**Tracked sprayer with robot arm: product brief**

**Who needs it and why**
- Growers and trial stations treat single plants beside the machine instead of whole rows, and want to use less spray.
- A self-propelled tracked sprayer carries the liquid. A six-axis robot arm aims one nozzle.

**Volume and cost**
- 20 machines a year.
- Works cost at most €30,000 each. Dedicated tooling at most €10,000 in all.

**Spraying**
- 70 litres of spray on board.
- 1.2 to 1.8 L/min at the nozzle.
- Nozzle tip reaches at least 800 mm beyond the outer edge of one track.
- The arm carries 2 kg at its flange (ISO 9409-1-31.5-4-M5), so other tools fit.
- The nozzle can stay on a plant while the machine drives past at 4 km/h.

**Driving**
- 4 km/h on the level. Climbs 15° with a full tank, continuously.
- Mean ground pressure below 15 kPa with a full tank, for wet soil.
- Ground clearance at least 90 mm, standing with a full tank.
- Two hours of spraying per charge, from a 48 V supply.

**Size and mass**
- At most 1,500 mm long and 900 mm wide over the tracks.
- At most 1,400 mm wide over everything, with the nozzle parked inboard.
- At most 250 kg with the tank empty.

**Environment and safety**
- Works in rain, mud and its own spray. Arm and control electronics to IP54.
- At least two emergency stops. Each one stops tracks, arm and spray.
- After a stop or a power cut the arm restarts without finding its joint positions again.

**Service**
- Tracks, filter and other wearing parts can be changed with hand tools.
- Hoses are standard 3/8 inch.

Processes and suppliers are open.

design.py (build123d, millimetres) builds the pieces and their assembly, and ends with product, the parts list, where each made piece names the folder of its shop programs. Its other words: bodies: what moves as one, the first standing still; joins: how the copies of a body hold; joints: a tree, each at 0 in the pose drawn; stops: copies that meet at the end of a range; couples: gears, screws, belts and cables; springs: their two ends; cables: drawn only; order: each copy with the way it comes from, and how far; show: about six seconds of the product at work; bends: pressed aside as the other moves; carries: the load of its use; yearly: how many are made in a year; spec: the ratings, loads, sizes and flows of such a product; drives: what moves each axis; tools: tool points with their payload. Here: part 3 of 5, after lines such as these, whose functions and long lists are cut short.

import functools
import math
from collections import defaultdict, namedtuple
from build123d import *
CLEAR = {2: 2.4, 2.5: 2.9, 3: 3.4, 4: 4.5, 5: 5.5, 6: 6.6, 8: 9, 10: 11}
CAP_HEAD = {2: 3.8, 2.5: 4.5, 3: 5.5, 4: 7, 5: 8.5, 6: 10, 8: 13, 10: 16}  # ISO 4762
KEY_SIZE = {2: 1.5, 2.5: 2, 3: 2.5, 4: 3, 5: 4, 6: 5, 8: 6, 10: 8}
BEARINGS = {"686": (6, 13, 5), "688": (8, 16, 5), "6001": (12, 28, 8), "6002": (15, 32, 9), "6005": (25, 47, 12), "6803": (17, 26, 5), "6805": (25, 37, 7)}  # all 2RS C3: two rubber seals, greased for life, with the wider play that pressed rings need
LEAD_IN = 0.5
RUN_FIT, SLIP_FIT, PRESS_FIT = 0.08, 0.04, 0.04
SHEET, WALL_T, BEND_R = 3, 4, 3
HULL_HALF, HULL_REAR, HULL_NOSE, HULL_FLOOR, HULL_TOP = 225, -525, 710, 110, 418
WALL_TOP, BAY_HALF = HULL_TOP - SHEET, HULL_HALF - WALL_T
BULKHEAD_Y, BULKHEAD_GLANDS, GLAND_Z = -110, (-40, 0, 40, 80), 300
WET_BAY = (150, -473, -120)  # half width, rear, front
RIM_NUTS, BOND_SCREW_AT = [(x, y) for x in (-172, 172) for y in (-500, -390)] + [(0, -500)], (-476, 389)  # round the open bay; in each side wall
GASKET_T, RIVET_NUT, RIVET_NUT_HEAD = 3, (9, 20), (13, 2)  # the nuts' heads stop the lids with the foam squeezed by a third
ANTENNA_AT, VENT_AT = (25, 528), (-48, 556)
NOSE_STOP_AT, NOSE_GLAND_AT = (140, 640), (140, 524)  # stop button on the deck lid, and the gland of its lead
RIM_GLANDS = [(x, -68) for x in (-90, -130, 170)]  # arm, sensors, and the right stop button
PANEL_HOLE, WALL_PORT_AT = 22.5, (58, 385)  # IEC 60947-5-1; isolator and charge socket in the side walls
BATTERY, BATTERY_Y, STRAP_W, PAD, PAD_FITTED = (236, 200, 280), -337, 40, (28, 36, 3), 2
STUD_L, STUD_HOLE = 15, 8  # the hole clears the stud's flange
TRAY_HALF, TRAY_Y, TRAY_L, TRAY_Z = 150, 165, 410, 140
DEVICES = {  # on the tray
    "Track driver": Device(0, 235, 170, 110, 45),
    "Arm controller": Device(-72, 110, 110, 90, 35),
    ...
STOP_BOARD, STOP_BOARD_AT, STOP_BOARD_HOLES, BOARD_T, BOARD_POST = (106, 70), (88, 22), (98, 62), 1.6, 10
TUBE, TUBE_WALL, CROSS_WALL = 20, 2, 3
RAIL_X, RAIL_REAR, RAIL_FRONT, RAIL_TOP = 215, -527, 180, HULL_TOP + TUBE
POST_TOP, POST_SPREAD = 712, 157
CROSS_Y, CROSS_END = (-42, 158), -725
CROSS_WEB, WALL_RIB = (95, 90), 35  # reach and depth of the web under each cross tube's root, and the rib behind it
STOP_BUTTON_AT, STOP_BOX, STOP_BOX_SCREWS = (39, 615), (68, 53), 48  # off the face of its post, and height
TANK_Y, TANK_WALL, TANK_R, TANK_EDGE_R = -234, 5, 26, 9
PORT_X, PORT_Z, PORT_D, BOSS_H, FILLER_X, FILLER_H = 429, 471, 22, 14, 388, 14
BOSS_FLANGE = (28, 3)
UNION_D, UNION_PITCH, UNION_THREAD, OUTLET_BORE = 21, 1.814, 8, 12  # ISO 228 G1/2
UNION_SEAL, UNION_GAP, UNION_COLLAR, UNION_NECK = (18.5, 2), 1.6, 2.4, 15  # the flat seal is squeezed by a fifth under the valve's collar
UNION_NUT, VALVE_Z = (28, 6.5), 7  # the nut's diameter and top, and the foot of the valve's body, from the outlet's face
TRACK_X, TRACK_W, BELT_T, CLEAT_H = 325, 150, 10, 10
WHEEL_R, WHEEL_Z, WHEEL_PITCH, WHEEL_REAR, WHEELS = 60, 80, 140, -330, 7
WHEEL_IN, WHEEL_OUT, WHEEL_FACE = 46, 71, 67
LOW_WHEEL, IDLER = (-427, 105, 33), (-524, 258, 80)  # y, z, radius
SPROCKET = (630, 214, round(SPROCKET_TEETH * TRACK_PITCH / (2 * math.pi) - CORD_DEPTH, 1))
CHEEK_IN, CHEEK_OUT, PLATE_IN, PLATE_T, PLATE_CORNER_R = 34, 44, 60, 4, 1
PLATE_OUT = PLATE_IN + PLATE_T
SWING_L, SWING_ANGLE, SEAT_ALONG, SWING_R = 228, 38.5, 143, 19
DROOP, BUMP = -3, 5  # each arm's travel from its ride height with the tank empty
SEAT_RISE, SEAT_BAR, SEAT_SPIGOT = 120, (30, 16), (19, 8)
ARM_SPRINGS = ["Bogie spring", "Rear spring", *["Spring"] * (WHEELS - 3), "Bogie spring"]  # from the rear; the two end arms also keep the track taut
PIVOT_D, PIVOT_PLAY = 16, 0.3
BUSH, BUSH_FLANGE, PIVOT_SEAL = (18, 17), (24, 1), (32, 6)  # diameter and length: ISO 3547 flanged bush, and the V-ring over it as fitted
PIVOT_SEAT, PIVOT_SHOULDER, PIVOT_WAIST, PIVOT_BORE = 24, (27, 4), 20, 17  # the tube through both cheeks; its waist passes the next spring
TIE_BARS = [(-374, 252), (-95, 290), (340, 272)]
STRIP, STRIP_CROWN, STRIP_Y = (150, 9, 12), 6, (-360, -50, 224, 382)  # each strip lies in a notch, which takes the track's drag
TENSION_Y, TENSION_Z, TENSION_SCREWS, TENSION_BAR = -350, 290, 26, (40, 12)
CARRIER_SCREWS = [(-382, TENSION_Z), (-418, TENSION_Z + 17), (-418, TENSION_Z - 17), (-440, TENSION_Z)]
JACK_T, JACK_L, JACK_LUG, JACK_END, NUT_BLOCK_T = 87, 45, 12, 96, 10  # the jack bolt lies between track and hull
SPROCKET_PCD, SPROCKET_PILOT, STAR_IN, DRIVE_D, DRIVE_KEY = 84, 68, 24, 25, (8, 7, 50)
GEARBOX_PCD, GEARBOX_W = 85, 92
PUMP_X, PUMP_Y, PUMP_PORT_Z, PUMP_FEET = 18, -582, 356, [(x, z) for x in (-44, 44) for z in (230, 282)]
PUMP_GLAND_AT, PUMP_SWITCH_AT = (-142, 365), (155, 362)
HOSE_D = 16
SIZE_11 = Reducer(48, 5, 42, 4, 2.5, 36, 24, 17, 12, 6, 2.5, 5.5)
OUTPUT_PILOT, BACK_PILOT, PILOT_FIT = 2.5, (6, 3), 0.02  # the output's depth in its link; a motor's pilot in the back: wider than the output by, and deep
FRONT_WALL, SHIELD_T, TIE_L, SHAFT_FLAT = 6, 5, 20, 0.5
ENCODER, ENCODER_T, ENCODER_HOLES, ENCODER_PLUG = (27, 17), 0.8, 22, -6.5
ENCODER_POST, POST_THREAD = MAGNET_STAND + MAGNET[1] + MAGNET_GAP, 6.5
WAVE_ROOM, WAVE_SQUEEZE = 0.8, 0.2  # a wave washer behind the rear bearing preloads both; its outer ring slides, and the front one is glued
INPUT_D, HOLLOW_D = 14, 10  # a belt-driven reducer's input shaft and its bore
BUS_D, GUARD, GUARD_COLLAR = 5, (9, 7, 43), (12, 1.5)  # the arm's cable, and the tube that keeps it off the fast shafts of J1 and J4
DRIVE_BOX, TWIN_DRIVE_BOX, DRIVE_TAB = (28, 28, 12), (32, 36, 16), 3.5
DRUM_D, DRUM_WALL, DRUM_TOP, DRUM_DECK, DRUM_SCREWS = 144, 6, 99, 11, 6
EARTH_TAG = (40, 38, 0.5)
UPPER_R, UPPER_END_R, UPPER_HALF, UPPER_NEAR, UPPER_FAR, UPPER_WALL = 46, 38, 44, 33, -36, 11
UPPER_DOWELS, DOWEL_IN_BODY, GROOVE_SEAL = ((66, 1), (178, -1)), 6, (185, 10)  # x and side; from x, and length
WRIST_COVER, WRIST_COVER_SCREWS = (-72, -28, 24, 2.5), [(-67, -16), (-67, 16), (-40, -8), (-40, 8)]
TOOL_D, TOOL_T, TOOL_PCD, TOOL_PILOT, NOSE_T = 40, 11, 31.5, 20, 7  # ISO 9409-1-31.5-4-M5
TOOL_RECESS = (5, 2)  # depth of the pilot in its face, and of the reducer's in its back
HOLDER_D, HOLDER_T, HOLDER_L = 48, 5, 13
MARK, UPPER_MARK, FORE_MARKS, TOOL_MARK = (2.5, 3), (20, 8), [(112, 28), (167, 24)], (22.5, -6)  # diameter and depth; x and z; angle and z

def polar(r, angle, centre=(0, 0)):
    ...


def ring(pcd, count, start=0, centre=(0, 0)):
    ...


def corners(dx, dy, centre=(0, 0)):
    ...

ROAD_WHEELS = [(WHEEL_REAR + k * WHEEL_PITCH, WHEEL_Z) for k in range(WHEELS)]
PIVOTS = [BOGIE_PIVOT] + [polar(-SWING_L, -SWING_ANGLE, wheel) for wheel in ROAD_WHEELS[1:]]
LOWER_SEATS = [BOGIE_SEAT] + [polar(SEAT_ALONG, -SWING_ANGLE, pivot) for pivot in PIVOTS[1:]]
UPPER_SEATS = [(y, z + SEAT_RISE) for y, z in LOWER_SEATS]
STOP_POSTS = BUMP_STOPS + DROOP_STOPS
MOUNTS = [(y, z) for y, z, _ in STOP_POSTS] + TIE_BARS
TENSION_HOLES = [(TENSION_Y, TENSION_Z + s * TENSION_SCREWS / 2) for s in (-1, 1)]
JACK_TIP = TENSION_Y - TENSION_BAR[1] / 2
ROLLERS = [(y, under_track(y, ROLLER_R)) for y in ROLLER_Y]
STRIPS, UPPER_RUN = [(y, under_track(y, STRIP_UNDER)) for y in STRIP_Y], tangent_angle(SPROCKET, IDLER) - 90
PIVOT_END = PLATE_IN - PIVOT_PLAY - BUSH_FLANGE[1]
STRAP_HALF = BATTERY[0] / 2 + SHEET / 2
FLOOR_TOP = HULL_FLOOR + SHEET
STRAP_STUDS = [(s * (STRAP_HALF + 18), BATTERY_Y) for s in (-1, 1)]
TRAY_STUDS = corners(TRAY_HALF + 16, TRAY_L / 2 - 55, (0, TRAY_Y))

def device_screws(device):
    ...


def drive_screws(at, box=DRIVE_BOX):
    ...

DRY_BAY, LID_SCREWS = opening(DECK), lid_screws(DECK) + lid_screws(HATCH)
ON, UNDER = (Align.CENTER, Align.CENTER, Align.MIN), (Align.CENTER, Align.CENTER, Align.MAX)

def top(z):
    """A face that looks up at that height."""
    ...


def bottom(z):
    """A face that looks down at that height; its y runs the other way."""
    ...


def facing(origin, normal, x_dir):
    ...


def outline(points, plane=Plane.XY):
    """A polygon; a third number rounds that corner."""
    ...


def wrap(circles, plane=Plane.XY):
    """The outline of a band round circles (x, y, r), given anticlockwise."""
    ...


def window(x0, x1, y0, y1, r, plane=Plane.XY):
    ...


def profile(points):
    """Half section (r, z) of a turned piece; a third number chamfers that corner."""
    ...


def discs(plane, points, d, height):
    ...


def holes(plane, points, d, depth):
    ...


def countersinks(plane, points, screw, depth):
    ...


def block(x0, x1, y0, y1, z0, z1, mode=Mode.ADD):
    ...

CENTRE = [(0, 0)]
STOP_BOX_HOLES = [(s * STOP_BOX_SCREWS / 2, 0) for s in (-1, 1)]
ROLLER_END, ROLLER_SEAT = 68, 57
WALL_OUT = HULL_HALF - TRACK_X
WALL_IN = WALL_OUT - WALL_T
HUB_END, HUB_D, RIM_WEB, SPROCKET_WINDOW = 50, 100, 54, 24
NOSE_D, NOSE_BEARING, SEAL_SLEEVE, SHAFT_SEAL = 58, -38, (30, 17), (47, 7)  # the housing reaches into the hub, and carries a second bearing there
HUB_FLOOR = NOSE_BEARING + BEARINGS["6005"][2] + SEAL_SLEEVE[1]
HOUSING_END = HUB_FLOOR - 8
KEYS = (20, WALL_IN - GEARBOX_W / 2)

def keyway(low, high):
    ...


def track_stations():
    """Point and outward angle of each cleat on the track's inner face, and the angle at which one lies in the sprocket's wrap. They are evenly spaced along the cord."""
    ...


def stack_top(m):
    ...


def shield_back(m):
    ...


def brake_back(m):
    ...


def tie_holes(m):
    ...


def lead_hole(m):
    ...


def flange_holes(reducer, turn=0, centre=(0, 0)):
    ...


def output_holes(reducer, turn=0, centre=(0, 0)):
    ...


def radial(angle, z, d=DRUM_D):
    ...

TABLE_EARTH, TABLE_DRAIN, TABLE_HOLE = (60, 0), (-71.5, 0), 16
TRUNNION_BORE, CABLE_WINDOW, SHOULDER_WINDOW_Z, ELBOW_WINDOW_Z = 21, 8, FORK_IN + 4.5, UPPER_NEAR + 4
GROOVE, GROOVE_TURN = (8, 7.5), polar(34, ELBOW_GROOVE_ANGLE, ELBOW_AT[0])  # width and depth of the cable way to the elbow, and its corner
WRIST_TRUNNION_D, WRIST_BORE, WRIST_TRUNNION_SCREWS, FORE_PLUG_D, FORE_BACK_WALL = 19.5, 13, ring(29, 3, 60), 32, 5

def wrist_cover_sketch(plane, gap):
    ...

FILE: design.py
def make_wrist_cover():
    thick = WRIST_COVER[3]
    with BuildPart() as cover:
        extrude(wrist_cover_sketch(Plane.XY, 0.3), thick)
        countersinks(top(thick), WRIST_COVER_SCREWS, 2.5, thick)
    return cover.part


def make_wrist_nose():
    with BuildPart() as nose:
        inner, outer = SIZE_11.body_d / 2 + 0.03, SIZE_11.flange_d / 2
        revolve(profile([(inner, 0, 0.3), (outer, 0, 0.3), (outer, NOSE_T), (inner, NOSE_T)]), Axis.Z)
        holes(top(NOSE_T), flange_holes(SIZE_11), CLEAR[SIZE_11.screw], NOSE_T)
    return nose.part


TOOL_SCREWS, TOOL_DOWEL = ring(TOOL_PCD, 4, 45), (0, TOOL_PCD / 2)


def make_tool_flange():
    with BuildPart() as flange:  # ISO 9409-1-31.5-4-M5; its face is z = 0
        spigot, floor, back = SIZE_11.out_d / 2, -TOOL_RECESS[0], TOOL_RECESS[1] - TOOL_T
        revolve(profile([(0, back), (spigot, back), (spigot, -TOOL_T, 0.3), (TOOL_D / 2, -TOOL_T, LEAD_IN), (TOOL_D / 2, 0, LEAD_IN), (TOOL_PILOT / 2, 0, LEAD_IN), (TOOL_PILOT / 2, floor), (0, floor)]), Axis.Z)
        holes(top(0), output_holes(SIZE_11), CLEAR[SIZE_11.out_screw], TOOL_T)
        holes(top(0), TOOL_SCREWS, 5, TOOL_T)
        holes(top(0), [TOOL_DOWEL], 5, TOOL_T)
        angle, z = TOOL_MARK
        holes(radial(angle, z, TOOL_D), CENTRE, *MARK)
    return flange.part


def make_nozzle_holder():
    with BuildPart() as holder:
        pilot = TOOL_PILOT / 2 - 0.05
        revolve(profile([(5, -2), (pilot, -2, LEAD_IN), (pilot, 0), (HOLDER_D / 2, 0, LEAD_IN), (HOLDER_D / 2, HOLDER_T, LEAD_IN), (10, HOLDER_T), (10, HOLDER_L, LEAD_IN), (5, HOLDER_L)]), Axis.Z)
        holes(top(HOLDER_T), TOOL_SCREWS, CLEAR[5], HOLDER_T)
        holes(top(HOLDER_T), [TOOL_DOWEL], 5.1, HOLDER_T)
    return holder.part


# ================================================================ standard parts
def hexagon(plane, across, depth, mode=Mode.ADD):
    extrude(outline(ring(across / math.cos(math.pi / 6), 6), plane), depth, mode=mode)


def make_screw(standard, d, length):
    tip = [(0, -length), (d / 2, -length, min(0.12 * d, 0.6))]
    with BuildPart() as screw:
        if standard == "ISO4762":
            revolve(profile(tip + [(d / 2, 0), (CAP_HEAD[d] / 2, 0), (CAP_HEAD[d] / 2, d, 0.085 * d), (0, d)]), Axis.Z)
            hexagon(top(d), KEY_SIZE[d], -0.55 * d, Mode.SUBTRACT)
        elif standard == "ISO7380":
            r, height = {3: 2.85, 4: 3.8, 5: 4.75, 6: 5.25, 8: 7}[d], 0.55 * d
            revolve(profile(tip + [(d / 2, 0), (r, 0), (r, 0.15 * height), (0.9 * r, 0.4 * height), (0.4 * r, height), (0, height)]), Axis.Z)
            hexagon(top(height), 0.62 * d, -0.35 * d, Mode.SUBTRACT)
        elif standard == "ISO10642":
            revolve(profile(tip + [(d / 2, -0.62 * d), (1.12 * d, 0), (0, 0)]), Axis.Z)
            hexagon(top(0), 0.62 * d, -0.44 * d, Mode.SUBTRACT)
        else:
            revolve(profile(tip + [(d / 2, 0), (0, 0)]), Axis.Z)
            hexagon(top(0), 13, 5.3)
    return screw.part


def make_nut(across, height, d):
    with BuildPart() as nut:
        hexagon(top(0), across, height)
        holes(top(height), CENTRE, d, height)
    return nut.part


def make_lock_nut(across, height, whole, d):
    with BuildPart() as nut:
        hexagon(top(0), across, height)
        with Locations(top(height)):
            Cone(0.47 * across, 0.4 * across, whole - height, align=ON)
        holes(top(whole), CENTRE, d, whole)
    return nut.part


def make_clinch_nut():
    with BuildPart() as nut:
        revolve(profile([(2, -0.9), (2.7, -0.9), (2.7, 0), (3.95, 0), (3.95, 2), (2, 2)]), Axis.Z)
    return nut.part

def make_rivet_nut():
    (d, length), (head, height) = RIVET_NUT, RIVET_NUT_HEAD
    with BuildPart() as nut:  # setting folds a bulge under the sheet
        revolve(profile([(0, -length), (d / 2, -length, 1), (d / 2, 0), (head / 2, 0), (head / 2, height), (3, height), (3, 2 - length), (0, 2 - length)]), Axis.Z)
    return nut.part


def make_weld_stud():
    with BuildPart() as stud:
        revolve(profile([(0, 0), (3.75, 0), (3.75, 1), (3, 1), (3, STUD_L, 0.6), (0, STUD_L)]), Axis.Z)
    return stud.part


def make_ring(bore, d, height, *edge):
    with BuildPart() as part:
        revolve(profile([(r, z, *edge) for r, z in ((bore / 2, 0), (d / 2, 0), (d / 2, height), (bore / 2, height))]), Axis.Z)
    return part.part


def make_pin(d, length):
    with BuildPart() as pin:
        revolve(profile([(0, 0), (d / 2, 0, 0.1 * min(d, length)), (d / 2, length, 0.1 * min(d, length)), (0, length)]), Axis.Z)
    return pin.part


def make_bearing_ring(size, inner):
    bore, d, width = BEARINGS[size]
    race = bore + 0.32 * (d - bore)
    return make_ring(bore, race, width, 0.2) if inner else make_ring(race + 0.6, d, width, 0.2)


def make_wave_washer(m):
    r, high, strip = BEARINGS[m.bearing][1] / 2 - 0.15, WAVE_ROOM + WAVE_SQUEEZE, 0.15
    with BuildPart() as washer:
        extrude(outline([(-r, 0), (0, high - strip), (r, 0), (r, strip), (0, high), (-r, strip)], Plane.XZ), r + 1, both=True)
        add(make_ring(m.shaft + 4, 2 * r, high), mode=Mode.INTERSECT)
    return washer.part


def make_pivot_bush():
    (d, length), (flange, thick), bore = BUSH, BUSH_FLANGE, PIVOT_D / 2
    with BuildPart() as bush:  # z = 0 is the underside of its flange
        r = (d + PRESS_FIT) / 2
        revolve(profile([(bore, thick - length), (r, thick - length, 0.4), (r, 0), (flange / 2, 0), (flange / 2, thick), (bore, thick, LEAD_IN)]), Axis.Z)
    return bush.part


def make_pivot_seal():
    (d, width), bore = PIVOT_SEAL, PIVOT_SEAT / 2 - 0.4
    with BuildPart() as seal:  # z = 0 is the side plate, on which its lip presses
        revolve(profile([(bore, -width), (d / 2, -width), (d / 2, -2.5), (bore + 1.5, -2), (d / 2, -0.5), (d / 2, 0.3), (bore + 0.6, -1.2), (bore, -2)]), Axis.Z)
    return seal.part


def make_wear_strip():
    (length, width, height), grip = STRIP, PLATE_T / 2 - 0.02
    with BuildPart() as strip:  # y = 0 is its running face
        extrude(outline([(-height, -width / 2), (0, -width / 2, 2), (0, width / 2, 2), (-height, width / 2)], Plane.YZ), length / 2, both=True)
        block(-length / 2, length / 2, -height, -STRIP_CROWN, -grip, grip, Mode.SUBTRACT)
    return strip.part


def make_key():
    with BuildPart() as key:
        extrude(wrap([(s * (DRIVE_KEY[2] - DRIVE_KEY[0]) / 2, 0, DRIVE_KEY[0] / 2) for s in (-1, 1)]), DRIVE_KEY[1])
    return key.part


def make_gland(d, bore):
    with BuildPart() as gland:
        revolve(profile([(0, -9), (d / 2, -9), (d / 2, 5), (d / 2 + 2.4, 5), (d / 2 + 2.4, d + 2), (d / 2, d + 7), (0, d + 7)]), Axis.Z)
        hexagon(top(0), d + 3, 3.5)
        holes(top(d + 7), CENTRE, bore, d + 16)
    return gland.part


def make_plug(d, length, head, height, bore=0):
    """A threaded plug with a hexagon head."""
    with BuildPart() as plug:
        Cylinder(d / 2, length, align=UNDER)
        discs(top(0), CENTRE, head * 1.2, 2)
        hexagon(top(2), head, height)
        if bore:
            holes(top(height + 2), CENTRE, bore, length + height + 2)
    return plug.part


def make_board_post():
    with BuildPart() as post:
        hexagon(top(0), 5.5, BOARD_POST)
        Cylinder(1.5, 5, align=UNDER)
        holes(top(BOARD_POST), CENTRE, 3, 7)
    return post.part


# ================================================================ bought units of the arm
def make_stator(m):
    with BuildPart() as stator:
        r, coil, inner, front, back = m.stator_d / 2, m.stator_d / 2 - 1.5, m.bore / 2, stack_top(m), stack_top(m) - m.stack
        revolve(profile([(inner, front), (inner + 0.5, front + m.winding), (coil, front + m.winding, 1), (coil, front), (r, front), (r, back), (coil, back), (coil, back - m.winding, 1), (inner + 0.5, back - m.winding), (inner, back)]), Axis.Z)
    return stator.part


def make_rotor(m):
    with BuildPart() as rotor:
        discs(top(stack_top(m) - m.stack - 1), CENTRE, m.bore - 1, m.stack + 2)
        holes(top(0), CENTRE, m.shaft + 2, m.housing)
    return rotor.part


def socket_at(m):
    return 0, lead_hole(m)[1] - 2.2, brake_back(m) - m.socket[2] / 2


def make_brake(m):
    face, back, cavity = shield_back(m), brake_back(m), m.shaft / 2 + 4.3
    with BuildPart() as brake:
        revolve(profile([(cavity, face), (m.d / 2, face), (m.d / 2, back, LEAD_IN), (m.shaft / 2 + 0.5, back), (m.shaft / 2 + 0.5, back + 2), (cavity, back + 2)]), Axis.Z)
        holes(top(face), tie_holes(m), CLEAR[m.tie], m.brake)
        holes(top(face), [lead_hole(m)], m.wires + 1, m.brake)
        posts = [(s * ENCODER_HOLES / 2, 0) for s in (-1, 1)]
        discs(bottom(back), posts, 4.4, ENCODER_POST)
        holes(bottom(back - ENCODER_POST), posts, 2, POST_THREAD)
        with Locations(socket_at(m)):  # keyed socket for windings, brake and encoder
            Box(*m.socket)
    return brake.part


def d_bore(d, low, high):
    with BuildPart() as bore:
        discs(top(low), CENTRE, d, high - low)
        block(d / 2 - SHAFT_FLAT, d, -d, d, low, high, Mode.SUBTRACT)
    return bore.part


def make_brake_disc(m):
    with BuildPart() as disc:
        discs(top(brake_back(m) + 2.3), CENTRE, m.shaft + 8, m.brake - 3.3)
        add(d_bore(m.shaft, brake_back(m), 0), mode=Mode.SUBTRACT)
    return disc.part


def make_reducer_housing(size, belted):
    bore, race, nose, pilot = size.out_d / 2 + 0.2, size.length - 7, size.length - OUTPUT_PILOT - 1, (size.out_d + BACK_PILOT[0]) / 2
    back = [(bore, 3), (INPUT_D / 2 + 0.2, 3), (INPUT_D / 2 + 0.2, 0)] if belted else [(bore, BACK_PILOT[1]), (pilot, BACK_PILOT[1]), (pilot, 0, 0.3)]
    with BuildPart() as housing:
        revolve(profile(back + [(size.flange_d / 2, 0, 0.3), (size.flange_d / 2, size.flange_t), (size.body_d / 2, size.flange_t), (size.body_d / 2, nose, LEAD_IN), (bore, nose),
                                (bore, race + 2), (bore + 2, race), (bore, race - 2)]), Axis.Z)
        holes(top(size.flange_t), flange_holes(size), CLEAR[size.screw], size.flange_t)
    return housing.part


def make_reducer_output(size, hollow):
    r, race, floor = (size.out_d - PILOT_FIT) / 2, size.length - 7, size.length - size.out_depth - 1.5
    middle = [(HOLLOW_D / 2, size.length), (HOLLOW_D / 2, floor)] if hollow else [(0, size.length), (0, floor + 2), (4.2, floor + 2), (4.2, floor)]
    with BuildPart() as output:
        revolve(profile([(r - 1, floor), (r - 1, 4), (r, 4), (r, race - 1.9), (r + 1.9, race), (r, race + 1.9), (r, size.length, 0.3)] + middle), Axis.Z)
        holes(top(size.length), output_holes(size), size.out_screw, size.out_depth)
    return output.part


def make_wave_generator(size, reach=0, hollow=False, servo=None):
    with BuildPart() as cam:
        discs(top(4.5), CENTRE, size.out_d - 2.4, size.flange_t - 0.3)
        if servo:
            add(d_bore(servo.shaft + SLIP_FIT, 0, size.length), mode=Mode.SUBTRACT)
        else:
            discs(top(-0.5), CENTRE, INPUT_D, 5)
            add(d_bore(INPUT_D, -reach, -0.5))
        if hollow:
            holes(top(size.length), CENTRE, HOLLOW_D, size.length + reach)
    return cam.part


def pulley_r(belt, teeth):
    return teeth * belt.pitch / (2 * math.pi) - 0.127 * belt.pitch


def make_pulley(belt, teeth, bore, flanged):
    r, width = pulley_r(belt, teeth), belt.width + 2
    with BuildPart() as pulley:
        with BuildSketch():
            Circle(r)
            with PolarLocations(r - 0.1 * belt.pitch, teeth):
                Circle(0.28 * belt.pitch, mode=Mode.SUBTRACT)
        extrude(amount=width)
        for z in (0, width - 0.8) if flanged else ():
            discs(top(z), CENTRE, 2 * r + 3, 0.8)
        add(d_bore(bore + SLIP_FIT, 0, width), mode=Mode.SUBTRACT)
    return pulley.part


def make_belt(belt, centres):
    small, large = (pulley_r(belt, teeth) for teeth in belt.teeth)
    with BuildPart() as band:
        extrude(wrap([(0, 0, small + belt.thick), (centres, 0, large + belt.thick)], top(1)), belt.width)
        extrude(wrap([(0, 0, small), (centres, 0, large)], top(1)), belt.width, mode=Mode.SUBTRACT)
    return band.part


def make_servo_drive(box):
    with BuildPart() as drive:
        Box(box[0], box[1], box[2] - 3, align=ON)
        Box(box[0] + 4 * DRIVE_TAB - 1, 8, 2, align=ON)
        holes(top(2), drive_screws((0, 0), box), CLEAR[3], 2)
        with Locations(*[(s * 8, 0, box[2] - 3) for s in (-1, 1)]):  # bus and motor sockets
            Box(9, box[1] - 4, 3, align=ON)
    return drive.part


def make_arm_connector():
    with BuildPart() as socket:
        revolve(profile([(0, -11), (8, -11), (8, 0), (9.4, 0), (9.4, 3), (8, 3), (8, 6), (9, 6), (9, 14), (5, 18), (0, 18)]), Axis.Z)
    return socket.part


def make_earth_tag():
    (width, height, thick), r = EARTH_TAG, DRUM_D / 2
    with BuildPart() as tag:  # z points out of the drum, and x along it
        extrude(window(-height / 2, height / 2, -width / 2, width / 2, 2), 5, both=True)
        with Locations(Plane.YZ * Pos(0, -r)):
            Cylinder(r + thick, height, mode=Mode.INTERSECT)
            Cylinder(r, height, mode=Mode.SUBTRACT)
        holes(top(thick), CENTRE, CLEAR[5], 2 * thick)
    return tag.part


GRIP_D = BUS_D - 0.2  # the split grommets close round the cable


def make_table_grommet():
    with BuildPart() as grommet:  # its collar stands above the water in the tray
        revolve(profile([(GRIP_D / 2, -5), (TABLE_HOLE / 2 + 0.6, -5, 0.8), (TABLE_HOLE / 2 + 0.6, 0), (11, 0), (11, 1), (GRIP_D / 2, 2)]), Axis.Z)
    return grommet.part


def make_groove_seal():
    width, depth = GROOVE
    with BuildPart() as seal:  # x runs along the cable; z = 0 is the joint between body and plate
        block(0, GROOVE_SEAL[1], -width / 2 - 0.2, width / 2 + 0.2, -0.2, depth + 0.2)
        holes(Plane.YZ.offset(GROOVE_SEAL[1]), [(0, ELBOW_WINDOW_Z - UPPER_NEAR)], GRIP_D, GROOVE_SEAL[1])
    return seal.part


def make_blanking_plug():
    with BuildPart() as plug:
        revolve(profile([(0, 1.5), (18, 1.5, LEAD_IN), (18, 0), (FORE_PLUG_D / 2 + 0.5, 0), (FORE_PLUG_D / 2 + 0.5, -6, 1), (13, -6), (13, 0), (0, 0)]), Axis.Z)
    return plug.part


# ================================================================ bought units of the chassis
def make_gearmotor(hand):
    with BuildPart() as unit:  # z is t; the motor points along -x
        middle = WALL_IN - GEARBOX_W / 2
        extrude(window(-60, 60, -60 * hand, 84 * hand, 10, top(WALL_IN - GEARBOX_W)), GEARBOX_W)
        neck = facing((-60, 50 * hand, middle), (-1, 0, 0), (0, 1, 0))
        discs(neck, CENTRE, 62, 14)
        extrude(window(-43, 43, -43, 43, 10, neck.offset(14)), 126)
        discs(neck.offset(140), CENTRE, 78, 42)  # brake and encoder
        discs(bottom(middle - 38), [(-221, -50 * hand)], 8, 46)  # the brake's latching hand release, for towing
        block(-190, -150, 93 * hand, 109 * hand, middle - 18, middle + 18)  # terminal box
        holes(top(WALL_IN), CENTRE, 33, GEARBOX_W)
        holes(top(WALL_IN - 10), CENTRE, 61, GEARBOX_W - 20)
        holes(top(WALL_IN), ring(GEARBOX_PCD, 4, 45), 8, 16)
    return unit.part


def make_gearbox_output():
    with BuildPart() as quill:
        discs(top(WALL_IN - GEARBOX_W - 0.5), CENTRE, 32, GEARBOX_W + 0.5)
        discs(top(WALL_IN - GEARBOX_W + 10.2), CENTRE, 60, GEARBOX_W - 20.4)
        holes(top(WALL_IN), CENTRE, DRIVE_D, GEARBOX_W + 1)
        keyway(WALL_IN - GEARBOX_W + 11, WALL_IN)
    return quill.part


def make_battery():
    with BuildPart() as pack:
        Box(*BATTERY, align=ON)
        fillet(pack.edges().filter_by(Axis.X).group_by(Axis.Z)[-1], 50)
        fillet(pack.faces().filter_by(Plane.YZ).edges().filter_by_position(Axis.Z, 1, 1000), 12)
        block(-30, 30, BATTERY[1] / 2, BATTERY[1] / 2 + 14, GLAND_Z - FLOOR_TOP - 15, GLAND_Z - FLOOR_TOP + 15)  # socket
    return pack.part


def make_device(device):
    with BuildPart() as box:
        extrude(window(-device.length / 2, device.length / 2, -device.width / 2, device.width / 2, 4), device.height - 6)
        Box(device.length + 20, 16, 2, align=ON)
        holes(top(2), [(x - device.x, 0) for x, _ in device_screws(device)], CLEAR[4], 2)
        with Locations((0, 0, device.height - 6)):  # terminals
            Box(device.length - 10, 14, 6, align=ON)
    return box.part


def make_panel_switch(knob):
    with BuildPart() as switch:  # for a 22 mm hole
        revolve(profile([(0, -48), (11, -48), (11, 0), (15, 0), (15, 8), (10, 8), (10, 14), (knob / 2, 14), (knob / 2, 22), (knob / 2 - 8, 27), (0, 28)]), Axis.Z)
    return switch.part


def make_charge_socket():
    with BuildPart() as socket:  # with its cap on
        revolve(profile([(0, -30), (11, -30), (11, 0), (15, 0), (15, 3), (12, 3), (12, 6), (14, 6), (14, 18, 2), (0, 18)]), Axis.Z)
    return socket.part


STOP_GLAND = (-STOP_BOX[0] / 2 - 18, STOP_BOX[1] / 2)


def make_stop_button():
    side, height = STOP_BOX
    with BuildPart() as station:
        extrude(window(-side / 2, side / 2, -side / 2, side / 2, 8), height)
        revolve(profile([(0, height), (14, height), (14, height + 14), (20, height + 14), (20, height + 22), (12, height + 27), (0, height + 28)]), Axis.Z)
        discs(Plane.XZ.offset(side / 2), [(0, STOP_GLAND[1])], 20, -STOP_GLAND[0] - side / 2)
        holes(bottom(0), STOP_BOX_HOLES, 4, 10)
    return station.part


def make_antenna():
    with BuildPart() as whip:
        revolve(profile([(0, -10), (6, -10), (6, 0), (9, 0), (9, 5), (4, 12), (3, 68), (0, 70)]), Axis.Z)
    return whip.part


def make_sensor():
    with BuildPart() as puck:
        revolve(profile([(0, -17), (4, -17), (4, 0), (15, 0), (16, 8), (14, 15), (8, 19), (0, 20)]), Axis.Z)
    return puck.part


def make_pump_switch():
    with BuildPart() as switch:
        revolve(profile([(0, -SHEET), (6, -SHEET), (6, 0), (8, 0), (8, 4), (5, 9), (2.5, 12), (3, 24), (0, 26)]), Axis.Z)
        extrude(window(-8.5, 8.5, -17, 17, 3), 1)  # its on-off plate
        Cylinder(6, 12, align=UNDER)
        discs(top(-30), CENTRE, 11.6, 18)
    return switch.part


def make_spare_plug():
    with BuildPart() as plug:
        revolve(profile([(0, 0), (4, 0), (6.5, -8), (6.5, -24), (8.5, -24), (8.5, -33), (6, -33), (6, -38), (0, -38)]), Axis.Z)
    return plug.part


def make_filler_cap():
    with BuildPart() as cap:
        revolve(profile([(0, -14), (13.5, -14), (13.5, 0), (19, 0), (19, -12), (29, -12), (28, 6), (22, 19), (12, 23), (0, 23)]), Axis.Z)
        holes(top(23), ring(60, 8), 9, 31)
    return cap.part


def tank_boss(d, bore):
    flange, thick = BOSS_FLANGE
    with BuildPart() as boss:
        revolve(profile([(bore / 2, -TANK_WALL), (PORT_D / 2, -TANK_WALL), (PORT_D / 2, 0), (flange / 2, 0), (flange / 2, thick), (d / 2, thick), (d / 2, BOSS_H), (bore / 2, BOSS_H)]), Axis.Z)
    return boss.part


def make_tank_boss():
    return tank_boss(23, 16)


def make_outlet_boss():
    return tank_boss(UNION_D, OUTLET_BORE)


FILTER_BARB = Pos(0, 0, VALVE_Z + 17) * Rot(-35, 0, 0)  # the hose leaves rising


def make_strainer():
    collar, neck, under = UNION_SEAL[0] / 2, UNION_NECK / 2, UNION_GAP + UNION_COLLAR
    with BuildPart() as valve:  # shut, its ball lets the screen out through the side cap while the tank stays full
        revolve(profile([(0, -40), (4, -40), (4, UNION_GAP), (collar, UNION_GAP), (collar, under), (neck, under), (neck, VALVE_Z), (12, VALVE_Z), (12, VALVE_Z + 27, 3), (0, VALVE_Z + 27)]), Axis.Z)
        side = facing((0, 0, VALVE_Z + 13), (1, 0, 0), (0, 1, 0))
        discs(side, CENTRE, 22, 24)
        hexagon(side.offset(24), 17, 7)
        discs(Plane.XZ.offset(-20), [(0, VALVE_Z + 10)], 8, 10)
        block(-4, 4, 20, 23, VALVE_Z, VALVE_Z + 20)  # lever
        discs(Plane(FILTER_BARB), CENTRE, 9.5, 34)
        holes(Plane(FILTER_BARB).offset(34), CENTRE, 7, 36)
        holes(top(VALVE_Z + 18), CENTRE, 6.5, VALVE_Z + 58)
    return valve.part


def make_union_nut():
    (d, height), lip, under = UNION_NUT, UNION_NECK / 2 + 0.2, UNION_GAP + UNION_COLLAR
    with BuildPart() as nut:  # fluted for the fingers
        revolve(profile([(UNION_D / 2, -UNION_THREAD), (d / 2, -UNION_THREAD, LEAD_IN), (d / 2, height, 1), (lip, height), (lip, under), (UNION_D / 2, under)]), Axis.Z)
        holes(top(height), ring(d + 2, 10, 18), 4, height + UNION_THREAD)
    return nut.part


PUMP_HEAD, PUMP_PORT_Y, PUMP_BARB = 302, -14, 72
PUMP_LID, PUMP_SCREWS = PUMP_HEAD + 36, corners(35, 35) + [(0, -38.5)]


def make_pump():
    wall = HULL_REAR - PUMP_Y
    with BuildPart() as pump:
        revolve(profile([(0, 214), (37, 214, 3), (37, 226), (36, 226), (36, 290), (38, 290), (38, PUMP_HEAD), (0, PUMP_HEAD)]), Axis.Z)
        extrude(window(-45, 45, -45, 45, 12, top(PUMP_HEAD)), 22)
        extrude(window(-43, 43, -43, 43, 12, top(PUMP_HEAD + 22)), 14)
        discs(top(PUMP_LID), CENTRE, 68, 14)
        holes(top(PUMP_LID), PUMP_SCREWS, 4, 14)
        discs(top(PUMP_LID), [(-20, -26), (18, -26)], 24, 18)
        discs(top(226), [polar(36, -112)], 1.6, 64)  # seam of the motor's can
        extrude(window(-15, 19, -12, 24, 6, top(PUMP_HEAD + 50)), 36)  # pressure switch
        port = Plane.YZ.offset(-PUMP_BARB)
        discs(port.offset(24), [(PUMP_PORT_Y, PUMP_PORT_Z)], 24, 2 * PUMP_BARB - 48)
        for s in (-1, 1):  # slide clips of the two ports
            block(s * 40, s * 44, PUMP_PORT_Y - 14, PUMP_PORT_Y + 14, PUMP_LID, PUMP_PORT_Z + 15)
        discs(port, [(PUMP_PORT_Y, PUMP_PORT_Z)], 9.5, 2 * PUMP_BARB)
        holes(port.offset(2 * PUMP_BARB), [(PUMP_PORT_Y, PUMP_PORT_Z)], 7, 2 * PUMP_BARB)
        block(-14, 14, 30, wall - 8, 232, 280)
        extrude(window(-55, 55, 219, 293, 10, Plane.XZ.offset(8 - wall)), 3)
        discs(Plane.XZ.offset(-wall), PUMP_FEET, 18, 13)  # rubber feet
        holes(Plane.XZ.offset(13 - wall), PUMP_FEET, CLEAR[5], 13)
    return pump.part


def make_hose_clamp():
    with BuildPart() as clamp:
        discs(top(-4.5), CENTRE, HOSE_D + 1.8, 9)
        block(-7, 9, HOSE_D / 2, HOSE_D / 2 + 7, -4.5, 4.5)
        holes(top(4.5), CENTRE, HOSE_D, 9)
    return clamp.part


def make_ear_clamp():
    with BuildPart() as clamp:
        discs(top(-3), CENTRE, HOSE_D + 1.4, 6)
        block(-3, 3, HOSE_D / 2, HOSE_D / 2 + 3, -3, 3)
        holes(top(3), CENTRE, HOSE_D, 6)
    return clamp.part


NOZZLE_INLET, NOZZLE_VALVE, NOZZLE_TILT, NOZZLE_END, NOZZLE_RISE, NOZZLE_TIP = 25, 54, -22, 72, 5, 117
VALVE_AT = Pos(0, 0, NOZZLE_VALVE) * Rot(0, 0, NOZZLE_TILT) * Rot(-90, 0, 0)


def make_nozzle_body():
    with BuildPart() as body:  # z along the spray, y toward the hose
        revolve(profile([(0, HOLDER_L - 12), (5, HOLDER_L - 12), (5, HOLDER_L), (12, HOLDER_L), (12, 38), (10, 40), (10, NOZZLE_END), (0, NOZZLE_END)]), Axis.Z)
        inlet = facing((0, 0, NOZZLE_INLET), (0, 1, 0), (1, 0, 0))
        discs(inlet.offset(-23), CENTRE, 22, 39)
        discs(inlet.offset(-18), CENTRE, 24, 3)  # rim of the check valve's bowl
        discs(top(NOZZLE_INLET + 5), [(8, -10)], 2.5, 14)  # its retaining pin
        discs(inlet, CENTRE, 9.5, 36)
        with Locations(inlet.offset(-23)):  # anti-drip check valve
            Sphere(10.5)
        with Locations(VALVE_AT):  # shut-off valve
            Cone(15, 11, 27, align=ON)
            Cylinder(15, 7, align=UNDER)
        holes(Plane(VALVE_AT).offset(27), CENTRE, 13, 2)
        discs(top(NOZZLE_END - 6), [(0, NOZZLE_RISE)], 16, 14)
        holes(inlet.offset(36), CENTRE, 7, 38)
        holes(top(NOZZLE_END + 8), [(0, NOZZLE_RISE - 2)], 6, NOZZLE_END + 8 - NOZZLE_INLET)
    return body.part


def make_valve_cap():
    with BuildPart() as cap:
        revolve(profile([(0, 0), (6.5, 0), (6.5, 6, 1.5), (0, 6)]), Axis.Z)
    return cap.part


def make_nozzle_tip():
    length = NOZZLE_TIP - NOZZLE_END
    with BuildPart() as tip:
        revolve(profile([(8, 0), (11.5, 0, 1), (11.5, 17, 1), (9, 17), (9, 22), (7.5, 22), (7, length, 1.5), (1, length), (1, length - 3), (4.5, length - 6), (4.5, 8), (8, 8)]), Axis.Z)
        with PolarLocations(0, 2, -35):  # wings of the bayonet cap
            add(Solid.make_box(7, 5, 10, Plane((9, -2.5, 10))))
        with PolarLocations(0, 2, 35):  # and its two windows
            add(Solid.make_box(4, 10, 5, Plane((9, -5, 4))), mode=Mode.SUBTRACT)
    return tip.part


# ================================================================ where each copy goes, on which body, and in which order
# Every screw in a tapped hole gets thread locker; only those on the ends of turning shafts are listed as glued
# The screws through the hull's sides, under the nose's stop button, and through the bearing housings' flanges and the arm's covers are bedded in sealant
PLACES, BODIES, PIECES = defaultdict(list), defaultdict(list), {}
ORDER, JOINS, JOINTS, STOPS, COUPLES, SPRINGS, BENDS, DRIVES = [], [], [], [], [], [], [], []
BODIES["chassis"] = []
UP, DOWN, FLIP = (0, 0, 1), (0, 0, -1), Rot(180, 0, 0)


def point(frame, *xyz):
    return [round(v, 3) for v in (frame * Pos(*xyz)).position]


def way(frame, direction=UP):
    return [round(v, 6) for v in (frame * Pos(*direction)).position - frame.position]


def at(frame, points, z=0, turn=Rot()):
    return [frame * Pos(x, y, z) * turn for x, y, *_ in points]


def copies(piece, places, body):
    names = []
    for k, place in enumerate(places):
        PLACES[piece].append(place)
        names.append(f"{piece}-{len(PLACES[piece])}")
        BODIES[body if isinstance(body, str) else body[k]].append(names[-1])
    return names


def put(steps, piece, places, body, source=UP, travel=30, **words):
    """One step: copies of a piece come from a direction, given in the piece's own axes."""
    names = copies(piece, places, body)
    steps.append({"put": names, **(words or {"from": way(places[0], source), "travel": travel})})
    return names


def put_in_hull(piece, places, clear, body="chassis"):
    """Small pieces inside the hull come down through the nearer opening of the rim, one by one."""
    for place in places:
        out = Vector(way(place)) * clear
        x, y, z = place.position + out
        half, rear, front = WET_BAY if y < BULKHEAD_Y else DRY_BAY
        lift, across = max(0, 370 - z), (min(max(x, 70 - half), half - 70) - x, min(max(y, rear + 40), front - 40) - y, 0)
        put(ORDER, piece, [place], body, path=[[round(v, 3) for v in move] for move in (out, (0, 0, lift), across, (0, 0, 140)) if any(move)])


def along_with(steps, piece, places, body):
    names = copies(piece, places, body)
    steps[-1]["put"] = steps[-1]["put"] + names
    return names


def put_group(steps, name, inner, source, travel):
    steps += [{"group": name, "steps": inner}, {"put": [f"@{name}"], "from": source, "travel": travel}]


def screw(size, standard="ISO4762"):
    """Stainless if the size ends in A2; otherwise zinc plated from M5 up, and black below."""
    piece = {"ISO4762": "Cap screw", "ISO7380": "Button screw", "ISO10642": "Countersunk screw", "ISO4017": "Hexagon bolt"}[standard] + f" {size}"
    plated = {"finish": "zinc steel"} if float(size[1:].split("x")[0]) >= 5 else {}
    PIECES[piece] = {"bought": f"{standard} {size}", **({"finish": "steel", "material": "stainless steel 304"} if size.endswith("A2") else plated)}
    return piece


def screws(steps, size, places, body, standard="ISO4762", travel=0):
    return put(steps, screw(size, standard), places, body, travel=travel or float(size.split()[0].split("x")[1]) + 2)


def bearings(steps, size, places, outer_on, inner_on, source=UP, travel=20):
    outer = put(steps, f"Bearing {size} outer ring", places, outer_on, source, travel)
    inner = along_with(steps, f"Bearing {size} inner ring", places, inner_on)
    for ring_name in ("outer", "inner"):
        PIECES[f"Bearing {size} {ring_name} ring"] = {"bought": f"BEARING {size}"}
    return outer, inner


def join(these, those, how):
    JOINS.extend([a, b, how] for a, b in zip(these, those * len(these) if len(those) == 1 else those))


def hinge(name, on, moves, frame, limits=None, axis=UP):
    JOINTS.append({"name": name, "type": "hinge", "on": on, "moves": moves, "at": point(frame, 0, 0, 0), "axis": way(frame, axis), **({"range": list(limits)} if limits else {})})


WORLD = Location()
SIDEWAYS = Plane.YZ.location
RIM, FLOOR = Pos(0, 0, HULL_TOP), Pos(0, 0, FLOOR_TOP)
REAR_FACE = Plane.XZ.offset(-HULL_REAR).location

# ---------------------------------------------------------------- hull: MIG welded, then powder coated
floor = put(ORDER, "Hull floor", [Pos(0, 0, HULL_FLOOR)], "chassis")
ends = put(ORDER, "Hull rear", [WORLD], "chassis", (0, -1, 0)) + put(ORDER, "Hull nose", [WORLD], "chassis", (0, 1, 0))
join(ends, floor, "weld")
walls = put(ORDER, "Hull side", [Pos(-HULL_HALF, 0, 0) * SIDEWAYS], "chassis", DOWN) + put(ORDER, "Hull side", [Pos(BAY_HALF, 0, 0) * SIDEWAYS], "chassis")
bulkhead = put(ORDER, "Bulkhead", [Plane.XZ.offset(-BULKHEAD_Y).location], "chassis", (0, 1, 0), 320)
join(put(ORDER, "Battery stop", [FLOOR * Pos(0, BATTERY_Y + BATTERY[1] / 2 + TUBE / 2, TUBE / 2)], "chassis"), floor, "weld")
join(put(ORDER, "Weld stud", at(FLOOR, STRAP_STUDS + TRAY_STUDS), "chassis"), floor, "weld")
ribs = put(ORDER, "Wall rib", [Plane((-BAY_HALF, y + SHEET / 2, 0), (1, 0, 0), (0, -1, 0)).location for y in CROSS_Y], "chassis", (1, 0, 0))
join(ribs * 2, [walls[0]] * 2 + floor * 2, "weld")
for side, wall in zip((-1, 1), walls):
    join(put(ORDER, "Frame spacer", [Plane((side * HULL_HALF, y, z), (0, 1, 0), (side, 0, 0)).location for y, z in MOUNTS], "chassis"), [wall], "weld")
hull_rim = put(ORDER, "Hull rim", [Pos(0, 0, WALL_TOP)], "chassis")
for plate in floor + ends + bulkhead + hull_rim:
    join(walls, [plate], "weld")
join(ends + bulkhead + ribs, hull_rim, "weld")
join(bulkhead, floor, "weld")

# ---------------------------------------------------------------- tank frame: MIG welded, and welded to the hull
steps = []
rails = put(steps, "Rail", [Pos(s * RAIL_X, 0, RAIL_TOP - TUBE / 2) * Rot(0, 0, 90) for s in (-1, 1)], "chassis")
tubes = put(steps, "Cross tube", [Pos(0, y, RAIL_TOP + TUBE / 2) for y in CROSS_Y], "chassis")
for tube in tubes:
    join(rails, [tube], "weld")
posts = put(steps, "Post", [Pos(s * RAIL_X, TANK_Y + k * POST_SPREAD, RAIL_TOP) * Rot(0, -90, 0) for k in (-1, 1) for s in (-1, 1)], "chassis", (1, 0, 0))
join(posts, rails * 2, "weld")
gussets = put(steps, "Gusset", [Plane((s * RAIL_X + SHEET / 2, TANK_Y - POST_SPREAD - TUBE / 2, RAIL_TOP), (0, -1, 0), (-1, 0, 0)).location for s in (-1, 1)], "chassis", (1, 1, 0))
join(gussets * 2, rails + posts[:2], "weld")
STOP_STATIONS = [  # on the right front post, facing right, and on the right rear post, facing rearward
    Plane((RAIL_X + SHEET / 2, TANK_Y + POST_SPREAD + TUBE / 2 + STOP_BUTTON_AT[0], STOP_BUTTON_AT[1]), (0, 1, 0), (1, 0, 0)).location,
    Plane((RAIL_X - TUBE / 2 - STOP_BUTTON_AT[0], TANK_Y - POST_SPREAD - TUBE / 2 + TUBE_WALL, STOP_BUTTON_AT[1]), (1, 0, 0), (0, -1, 0)).location,
]
join(put(steps, "Stop bracket", [STOP_STATIONS[0] * Pos(0, 0, -SHEET)], "chassis", (1, 0, 0)), [posts[3]], "weld")
join(put(steps, "Stop bracket", [STOP_STATIONS[1] * Rot(0, 180, 0)], "chassis", (1, 0, 0)), [posts[1]], "weld")
put_group(ORDER, "tank frame", steps, UP, 40)
join(rails, hull_rim, "weld")
webs = put(ORDER, "Cross web", [Plane((-HULL_HALF, y - SHEET / 2, RAIL_TOP), (-1, 0, 0), (0, 1, 0)).location for y in CROSS_Y], "chassis", (0, 0, 1))
join(webs * 3, tubes + [walls[0]] * 2 + [rails[0]] * 2, "weld")

# ---------------------------------------------------------------- running gear
def track_unit(name, side):
    """One side: its frame of arms and wheels is built on the bench and bolted to the hull from outside; rollers, drive and track follow, the outer wheels last."""
    def face(sign):
        return Plane((side * TRACK_X, 0, 0), (0, 1, 0), (sign * side, 0, 0)).location

    def on(sign, points, t=0, turn=Rot()):
        """Places at (y, z) on the outer (1) or inner (-1) side, each with its z pointing away from the track's middle."""
        return at(face(sign), [(y, sign * side * z) for y, z, *_ in points], t, turn)

    def upright(points, t=0):
        return at(Pos(side * (TRACK_X + t), 0, 0) * SIDEWAYS, points)

    def seat_places(points):
        return [Pos(side * TRACK_X, y, z) for y, z in points]

    outward, steps, shafts = (side, 0, 0), [], {}
    arms = [f"{name} arm {k + 1}" for k in range(WHEELS)]
    wheels = [f"{name} wheel {k + 1}" for k in range(WHEELS)]
    low, idler, sprocket = f"{name} low wheel", f"{name} idler", f"{name} sprocket"
    axles, on_axles, holding = ROAD_WHEELS + [LOW_WHEEL], wheels + [low], arms + arms[:1]

    def swing_arm(k):
        """An arm is built on the bench round its pivot tube, and slides onto its shaft. The bogie has two axles."""
        arm, pivot, (y, z), bench = arms[k], PIVOTS[k], LOWER_SEATS[k], []
        centres, turning = zip(*[(centre, body) for centre, body, holder in zip(axles, on_axles, holding) if holder == arm])

        def cheek(sign):
            piece = "Swing cheek" if k else "Bogie cheek right" if sign * side > 0 else "Bogie cheek left"
            return put(bench, piece, on(sign, [pivot], 0, Rot(0, 0, -sign * side * SWING_ANGLE if k else 0)), arm, UP, 40)

        tube = put(bench, "Pivot tube", on(1, [pivot]), arm)
        inner_cheek = cheek(-1)
        outer, inner = bearings(bench, "6001", on(-1, centres, CHEEK_IN), arm, turning, DOWN)
        spindles = put(bench, "Axle", on(1, centres), turning, UP, 40)
        join(outer + tube, inner_cheek, "press")
        join(inner, spindles, "press")
        seat = put(bench, "Lower seat", seat_places([(y, z)]), arm, outward)
        screws(bench, "M6x16", on(-1, [(y, z)], CHEEK_OUT - 5), arm)
        outer, inner = bearings(bench, "6001", on(1, centres, CHEEK_IN), arm, turning, UP, 40)
        join(inner, spindles, "press")
        join(outer + tube, cheek(1), "press")
        screws(bench, "M6x16", on(1, [(y, z)], CHEEK_OUT - 5), arm)
        for sign in (-1, 1):
            join(put(bench, "Pivot bush", on(sign, [pivot], PIVOT_END), arm) + put(bench, "Pivot seal", on(sign, [pivot], PLATE_IN), arm), tube, "press")
        buffer = put(bench, "Spring buffer", seat_places([(y, z + SEAT_BAR[1] / 2 + SEAT_SPIGOT[1])]), arm)
        join(buffer, seat, "glue")
        put_group(steps, f"{arm} unit", bench, outward, 135)
        shafts.update(zip(turning, spindles))
        return inner_cheek + buffer

    def wheel_set(steps, sign):
        turned = [place * Rot(0, 0, 23 * k) for k, place in enumerate(on(sign, ROAD_WHEELS))]
        names = put(steps, "Road wheel", turned, wheels) + along_with(steps, "Low wheel", on(sign, [LOW_WHEEL]), low) + along_with(steps, "Idler wheel", on(sign, [IDLER]), idler)
        put(steps, "Axle washer", on(sign, axles + [IDLER], WHEEL_FACE), on_axles + [idler])
        join(screws(steps, "M8x16", on(sign, axles, WHEEL_FACE + SHEET), on_axles), [shafts[body] for body in on_axles], "glue")  # thread locker
        join(screws(steps, "M8x16", on(sign, [IDLER], WHEEL_FACE + SHEET), idler, "ISO7380"), idler_axle, "glue")
        return dict(zip(on_axles + [idler], names))

    def sprocket_half(steps, frame):
        star = put(steps, "Sprocket star", [frame], sprocket, UP, 60)
        put(steps, "Sprocket rim", [frame], sprocket)
        screws(steps, "M8x45", at(frame, ring(SPROCKET_PCD, 4, 45), RIM_WEB), sprocket)
        return star

    plate = put(steps, "Inner plate", upright(CENTRE, -PLATE_IN - PLATE_T / 2 - side * PLATE_T / 2), "chassis", (0, 0, side))
    posts = put(steps, "Stop post", [on(1, [post], -PLATE_OUT, Rot(0, 0, side * post[2]))[0] for post in STOP_POSTS], "chassis")
    join(posts + put(steps, "Tie tube", on(1, TIE_BARS), "chassis"), plate, "weld")
    put(steps, "Pivot shaft", on(1, PIVOTS), "chassis")
    put(steps, "Large washer M8", on(-1, PIVOTS, PLATE_OUT), "chassis")
    screws(steps, "M8x20", on(-1, PIVOTS, PLATE_OUT + 2), "chassis")
    inner_cheeks, buffers = zip(*[swing_arm(k) for k in range(WHEELS)])
    coils = [put(steps, kind, seat_places([(y, z + SEAT_BAR[1] / 2)]), arm, UP, 200)[0] for kind, (y, z), arm in zip(ARM_SPRINGS, LOWER_SEATS, arms)]
    upper_seats = put(steps, "Upper seat", [place * FLIP for place in seat_places(UPPER_SEATS)], "chassis", path=[[0, 0, 22], [side * 130, 0, 0]])
    screws(steps, "M8x16", on(-1, UPPER_SEATS, PLATE_OUT), "chassis")

    put(steps, "Tension block", [Pos(side * TRACK_X, TENSION_Y, TENSION_Z) * Rot(-90, 0, 0) * Rot(0, 0, 90 - side * 90)], "chassis", (1, 0, 0), 170)
    carrier = put(steps, "Idler carrier", upright([IDLER]), "chassis", (0, 0, side))
    idler_axle = put(steps, "Axle", on(1, [IDLER]), idler, UP, 120)
    for sign in (-1, 1):
        outer, inner = bearings(steps, "6001", on(sign, [IDLER], CHEEK_IN), "chassis", idler, UP, 40)
        join(outer, carrier, "press")
        join(inner, idler_axle, "press")

    outer_plate = put(steps, "Outer plate", upright(CENTRE, PLATE_IN + PLATE_T / 2 - side * PLATE_T / 2), "chassis", (0, 0, side))
    put(steps, "Large washer M8", on(1, PIVOTS[1:] + UPPER_SEATS[:1], PLATE_OUT), "chassis")
    screws(steps, "M8x20", on(1, PIVOTS[1:], PLATE_OUT + 2), "chassis")
    screws(steps, "M8x16", on(1, UPPER_SEATS[:1], PLATE_OUT + 2) + on(1, PIVOTS[:1] + UPPER_SEATS[1:], PLATE_OUT), "chassis")
    screws(steps, "M6x16", on(1, TENSION_HOLES, PLATE_OUT), "chassis")
    for sign, edge in ((-1, plate), (1, outer_plate)):
        strips = [place * Rot(0, 0, UPPER_RUN) for place in upright(STRIPS, sign * (PLATE_IN + PLATE_T / 2))]
        join(put(steps, "Wear strip", strips, "chassis", (0, 1, 0)), edge, "clamp")

    # To tension: loosen the four bolts from outside, turn the jack bolt with a socket from the rear, and tighten them
    # The track is set to about 370 N with the machine on the ground and the tank empty; the sprung end arms then take up the slack of a full tank
    put(steps, "Nut block", on(-1, [(JACK_TIP, TENSION_Z)], PLATE_OUT), "chassis")
    put(steps, "Washer M8", on(1, CARRIER_SCREWS, PLATE_OUT), "chassis")
    screws(steps, "M8x140", on(1, CARRIER_SCREWS, PLATE_OUT + 1.6), "chassis")
    screws(steps, f"M8x{JACK_L}", [Pos(side * (TRACK_X - JACK_T), JACK_TIP - JACK_L, TENSION_Z) * Rot(90, 0, 0)], "chassis", "ISO4017")
    wheel_set(steps, -1)

    put_group(ORDER, f"{name} track frame", steps, outward, 60)
    put(ORDER, "Large washer M8", on(1, TIE_BARS[1:], PLATE_OUT), "chassis")
    screws(ORDER, "M8x150", on(1, TIE_BARS[:1], PLATE_OUT) + on(1, TIE_BARS[1:], PLATE_OUT + 2), "chassis")
    screws(ORDER, "M8x45", on(1, STOP_POSTS, -CHEEK_IN), "chassis", travel=150)

    rollers = [f"{name} roller {k + 1}" for k in range(len(ROLLERS))]
    stubs = put(ORDER, "Roller axle", on(1, ROLLERS), "chassis", UP, 180)
    put_in_hull(screw("M10x20"), on(-1, ROLLERS, -WALL_IN), WALL_RIB + 25)
    first, seated = bearings(ORDER, "6002", on(-1, ROLLERS, ROLLER_SEAT), rollers, "chassis", DOWN, 140)
    spools = put(ORDER, "Roller", on(1, ROLLERS), rollers, UP, 145)
    second, _ = bearings(ORDER, "6002", on(1, ROLLERS, ROLLER_SEAT), rollers, "chassis")
    join(first + second, spools * 2, "press")
    join(seated, stubs, "press")
    end = ROLLER_SEAT + BEARINGS["6002"][2]
    put(ORDER, "Washer M10", on(1, ROLLERS, end), "chassis")
    put(ORDER, "Large washer M10", on(1, ROLLERS, end + 2), "chassis")
    screws(ORDER, "M10x20", on(1, ROLLERS, end + 4.5), "chassis")

    hub = on(1, [SPROCKET])[0]
    phase = Rot(0, 0, side * track_stations()[1])
    motor = copies("Gearmotor left" if side < 0 else "Gearmotor right", [hub], "chassis") + copies("Gearbox output", [hub * phase], sprocket)
    ORDER.append({"put": motor, "path": [[-side * 60, 0, 0], [0, -20, 0], [0, 0, 300]]})
    steps = []
    housing = put(steps, "Bearing housing", [hub], "chassis")
    shaft = put(steps, "Drive shaft", [hub * phase], sprocket, UP, 190)
    _, inner = bearings(steps, "6005", [hub * Pos(0, 0, WALL_IN)], "chassis", sprocket, DOWN, 110)
    join(inner + bearings(steps, "6005", [hub * Pos(0, 0, NOSE_BEARING)], "chassis", sprocket, UP, 100)[1], shaft, "press")
    put(steps, "Seal sleeve", [hub * Pos(0, 0, HUB_FLOOR - SEAL_SLEEVE[1])], sprocket, UP, 90)
    join(put(steps, "Shaft seal", [hub * Pos(0, 0, HOUSING_END - SHAFT_SEAL[1])], "chassis", UP, 90), housing, "press")
    join(put(steps, "Key", [hub * phase * Pos(DRIVE_D / 2 - 4, 0, z) * Rot(0, 90, 0) for z in KEYS], sprocket), shaft, "press")
    put_group(ORDER, f"{name} drive shaft", steps, outward, 110)
    screws(ORDER, "M8x25", at(hub, ring(GEARBOX_PCD, 4, 45), WALL_OUT + 8), "chassis")
    put(ORDER, "Axle washer", [hub * Pos(0, 0, WALL_IN - GEARBOX_W - 0.5) * FLIP], sprocket)
    join(screws(ORDER, "M8x16", [hub * Pos(0, 0, WALL_IN - GEARBOX_W - 0.5 - SHEET) * FLIP], sprocket), shaft, "glue")
    steps = []
    put(steps, "Sprocket hub", [hub * phase], sprocket)
    stars = sprocket_half(steps, hub * phase * FLIP)
    put_group(ORDER, f"{name} sprocket", steps, outward, 130)
    put(ORDER, "Axle washer", [hub * Pos(0, 0, HUB_END)], sprocket)
    join(screws(ORDER, "M8x16", [hub * Pos(0, 0, HUB_END + SHEET)], sprocket), shaft, "glue")
    track = put(ORDER, "Track", upright(CENTRE), "chassis", in_place="wound")
    stars = stars + sprocket_half(ORDER, hub * phase)
    tyres = wheel_set(ORDER, 1)

    hinge(f"{name} track", "chassis", sprocket, upright([SPROCKET])[0], axis=DOWN)
    DRIVES.append({"joint": f"{name} track", "by": motor, "rated": 51, "peak": 120, "speed": 900, "brake": True})
    for k, arm in enumerate(arms):
        hinge(arm, "chassis", arm, upright([PIVOTS[k]])[0], (DROOP, BUMP))
        STOPS.extend({"joint": arm, "at": end, "between": [inner_cheeks[k], post]} for end, post in zip((BUMP, DROOP), posts[k::WHEELS]))
        BENDS.append([buffers[k], upper_seats[k]])
        y, z = LOWER_SEATS[k]
        SPRINGS.append({"copy": coils[k], "from": [arm, [side * TRACK_X, y, z + SEAT_BAR[1] / 2]], "to": ["chassis", [side * TRACK_X, y, z + SEAT_RISE - SEAT_BAR[1] / 2]]})
    tyres.update(zip(rollers, spools))
    for body, carrier, centre, star in zip(on_axles + [idler] + rollers, holding + ["chassis"] * 3, axles + [IDLER] + ROLLERS, stars * WHEELS):
        hinge(body, carrier, body, upright([centre])[0], axis=DOWN)
        COUPLES.append({"follows": body, "drive": f"{name} track", "between": [tyres[body], star], "belt": track[0]})


# ---------------------------------------------------------------- electrics in the hull
steps, TRAY = [], Pos(0, 0, TRAY_Z)
tray = put(steps, "Electrics tray", [FLOOR * Pos(0, TRAY_Y, 0)], "chassis")
for name, device in DEVICES.items():
    join(put(steps, "Clinch nut M4", at(TRAY, device_screws(device), -SHEET, FLIP), "chassis"), tray, "press")
for name, device in DEVICES.items():
    put(steps, name, at(TRAY, [device]), "chassis")
    screws(steps, "M4x8", at(TRAY, device_screws(device), 2), "chassis")
board_holes = corners(STOP_BOARD_HOLES[0] / 2, STOP_BOARD_HOLES[1] / 2, STOP_BOARD_AT)
put(steps, "Board post", at(TRAY, board_holes), "chassis")
put(steps, "Stop board", at(TRAY, [STOP_BOARD_AT], BOARD_POST), "chassis")
screws(steps, "M3x6", at(TRAY, board_holes, BOARD_POST + BOARD_T), "chassis")
ORDER += [{"group": "electrics", "steps": steps}, {"put": ["@electrics"], "path": [[0, 0, 190], [0, 290, 0], [0, 0, 200]]}]
put_in_hull("Large washer M6", at(FLOOR, TRAY_STUDS, SHEET), 15)
put_in_hull("Lock nut M6", at(FLOOR, TRAY_STUDS, SHEET + 1.6), 15)
track_unit("left", -1)
track_unit("right", 1)


def panel_mount(piece, places, nut, behind=20, wall=SHEET):
    put(ORDER, piece, places, "chassis", UP, 60)
    put_in_hull(nut, [place * Pos(0, 0, -wall) * FLIP for place in places], behind)


panel_mount("Gland M16", at(Plane.XZ.offset(-BULKHEAD_Y).location, [(x, GLAND_Z) for x in BULKHEAD_GLANDS], SHEET), "Lock nut M16")  # each gland's insert has one hole for each lead
panel_mount("Gland M16", at(RIM, RIM_GLANDS), "Lock nut M16")
put_in_hull("Gland M12", at(REAR_FACE, [PUMP_GLAND_AT], -SHEET, FLIP), 15)
put(ORDER, "Lock nut M12", at(REAR_FACE, [PUMP_GLAND_AT]), "chassis")
for piece, side in (("Charge socket", -1), ("Isolator", 1)):
    port, bond = (Plane((side * HULL_HALF, y, z), (0, 1, 0), (side, 0, 0)).location for y, z in (WALL_PORT_AT, BOND_SCREW_AT))
    panel_mount(piece, [port], "Switch nut", 50, WALL_T)
    panel_mount(screw("M6x12", "ISO7380"), [bond], "Lock nut M6", 12, WALL_T)
for station in STOP_STATIONS:
    put(ORDER, "Stop button", [station], "chassis")
    screws(ORDER, "M4x10", at(station, STOP_BOX_HOLES, -SHEET, FLIP), "chassis")
panel_mount("Pump switch", at(REAR_FACE, [PUMP_SWITCH_AT]), "Lock nut M12", 32)
PUMP, pump_bolts = Pos(PUMP_X, PUMP_Y, 0), [(PUMP_X + x, z) for x, z in PUMP_FEET]
put(ORDER, "Pump", [PUMP], "chassis", (0, -1, 0), 40)
screws(ORDER, "M4x12 A2", at(PUMP, PUMP_SCREWS, PUMP_LID), "chassis", "ISO7380")
screws(ORDER, "M5x25", at(REAR_FACE, pump_bolts, 13), "chassis")
put_in_hull("Lock nut M5", at(REAR_FACE, pump_bolts, -SHEET, FLIP), 15)

put(ORDER, "Battery", at(FLOOR, [(0, BATTERY_Y)]), "chassis", UP, 320)
for turn in (0, 180):
    strap, steps = FLOOR * Pos(0, BATTERY_Y, 0) * Rot(0, 0, turn), []
    clamp = put(steps, "Battery strap", [strap], "chassis")
    join(put(steps, "Battery pad", [strap * Pos(29 - STRAP_HALF, 0, BATTERY[2] + (PAD_FITTED - PAD[2]) / 2)], "chassis", DOWN), clamp, "glue")
    put_group(ORDER, f"battery strap {turn}", steps, UP, 320)
put(ORDER, "Large washer M6", at(FLOOR, STRAP_STUDS, SHEET), "chassis", UP, 320)
put(ORDER, "Lock nut M6", at(FLOOR, STRAP_STUDS, SHEET + 1.6), "chassis", UP, 320)

join(put(ORDER, "Rivet nut", at(RIM, LID_SCREWS + RIM_NUTS), "chassis", path=[[0, 0, 25], [0, 4, 0], [0, 0, 320]]), hull_rim, "crimp")  # past the rear stop button's bracket
LID = RIM * Pos(0, 0, RIVET_NUT_HEAD[1])
for gasket in ("Deck gasket", "Hatch gasket"):
    put(ORDER, gasket, [RIM * Pos(0, 0, (RIVET_NUT_HEAD[1] - GASKET_T) / 2)], "chassis", UP, 50)
steps = []
put(steps, "Deck lid", [LID], "chassis")
for piece, place in (("Antenna", ANTENNA_AT), ("Vent plug", VENT_AT), ("Gland M12", NOSE_GLAND_AT)):
    put(steps, piece, at(LID, [place], SHEET), "chassis")
    put(steps, "Lock nut M12", at(LID, [place], 0, FLIP), "chassis")
NOSE_STATION = LID * Pos(*NOSE_STOP_AT, SHEET)
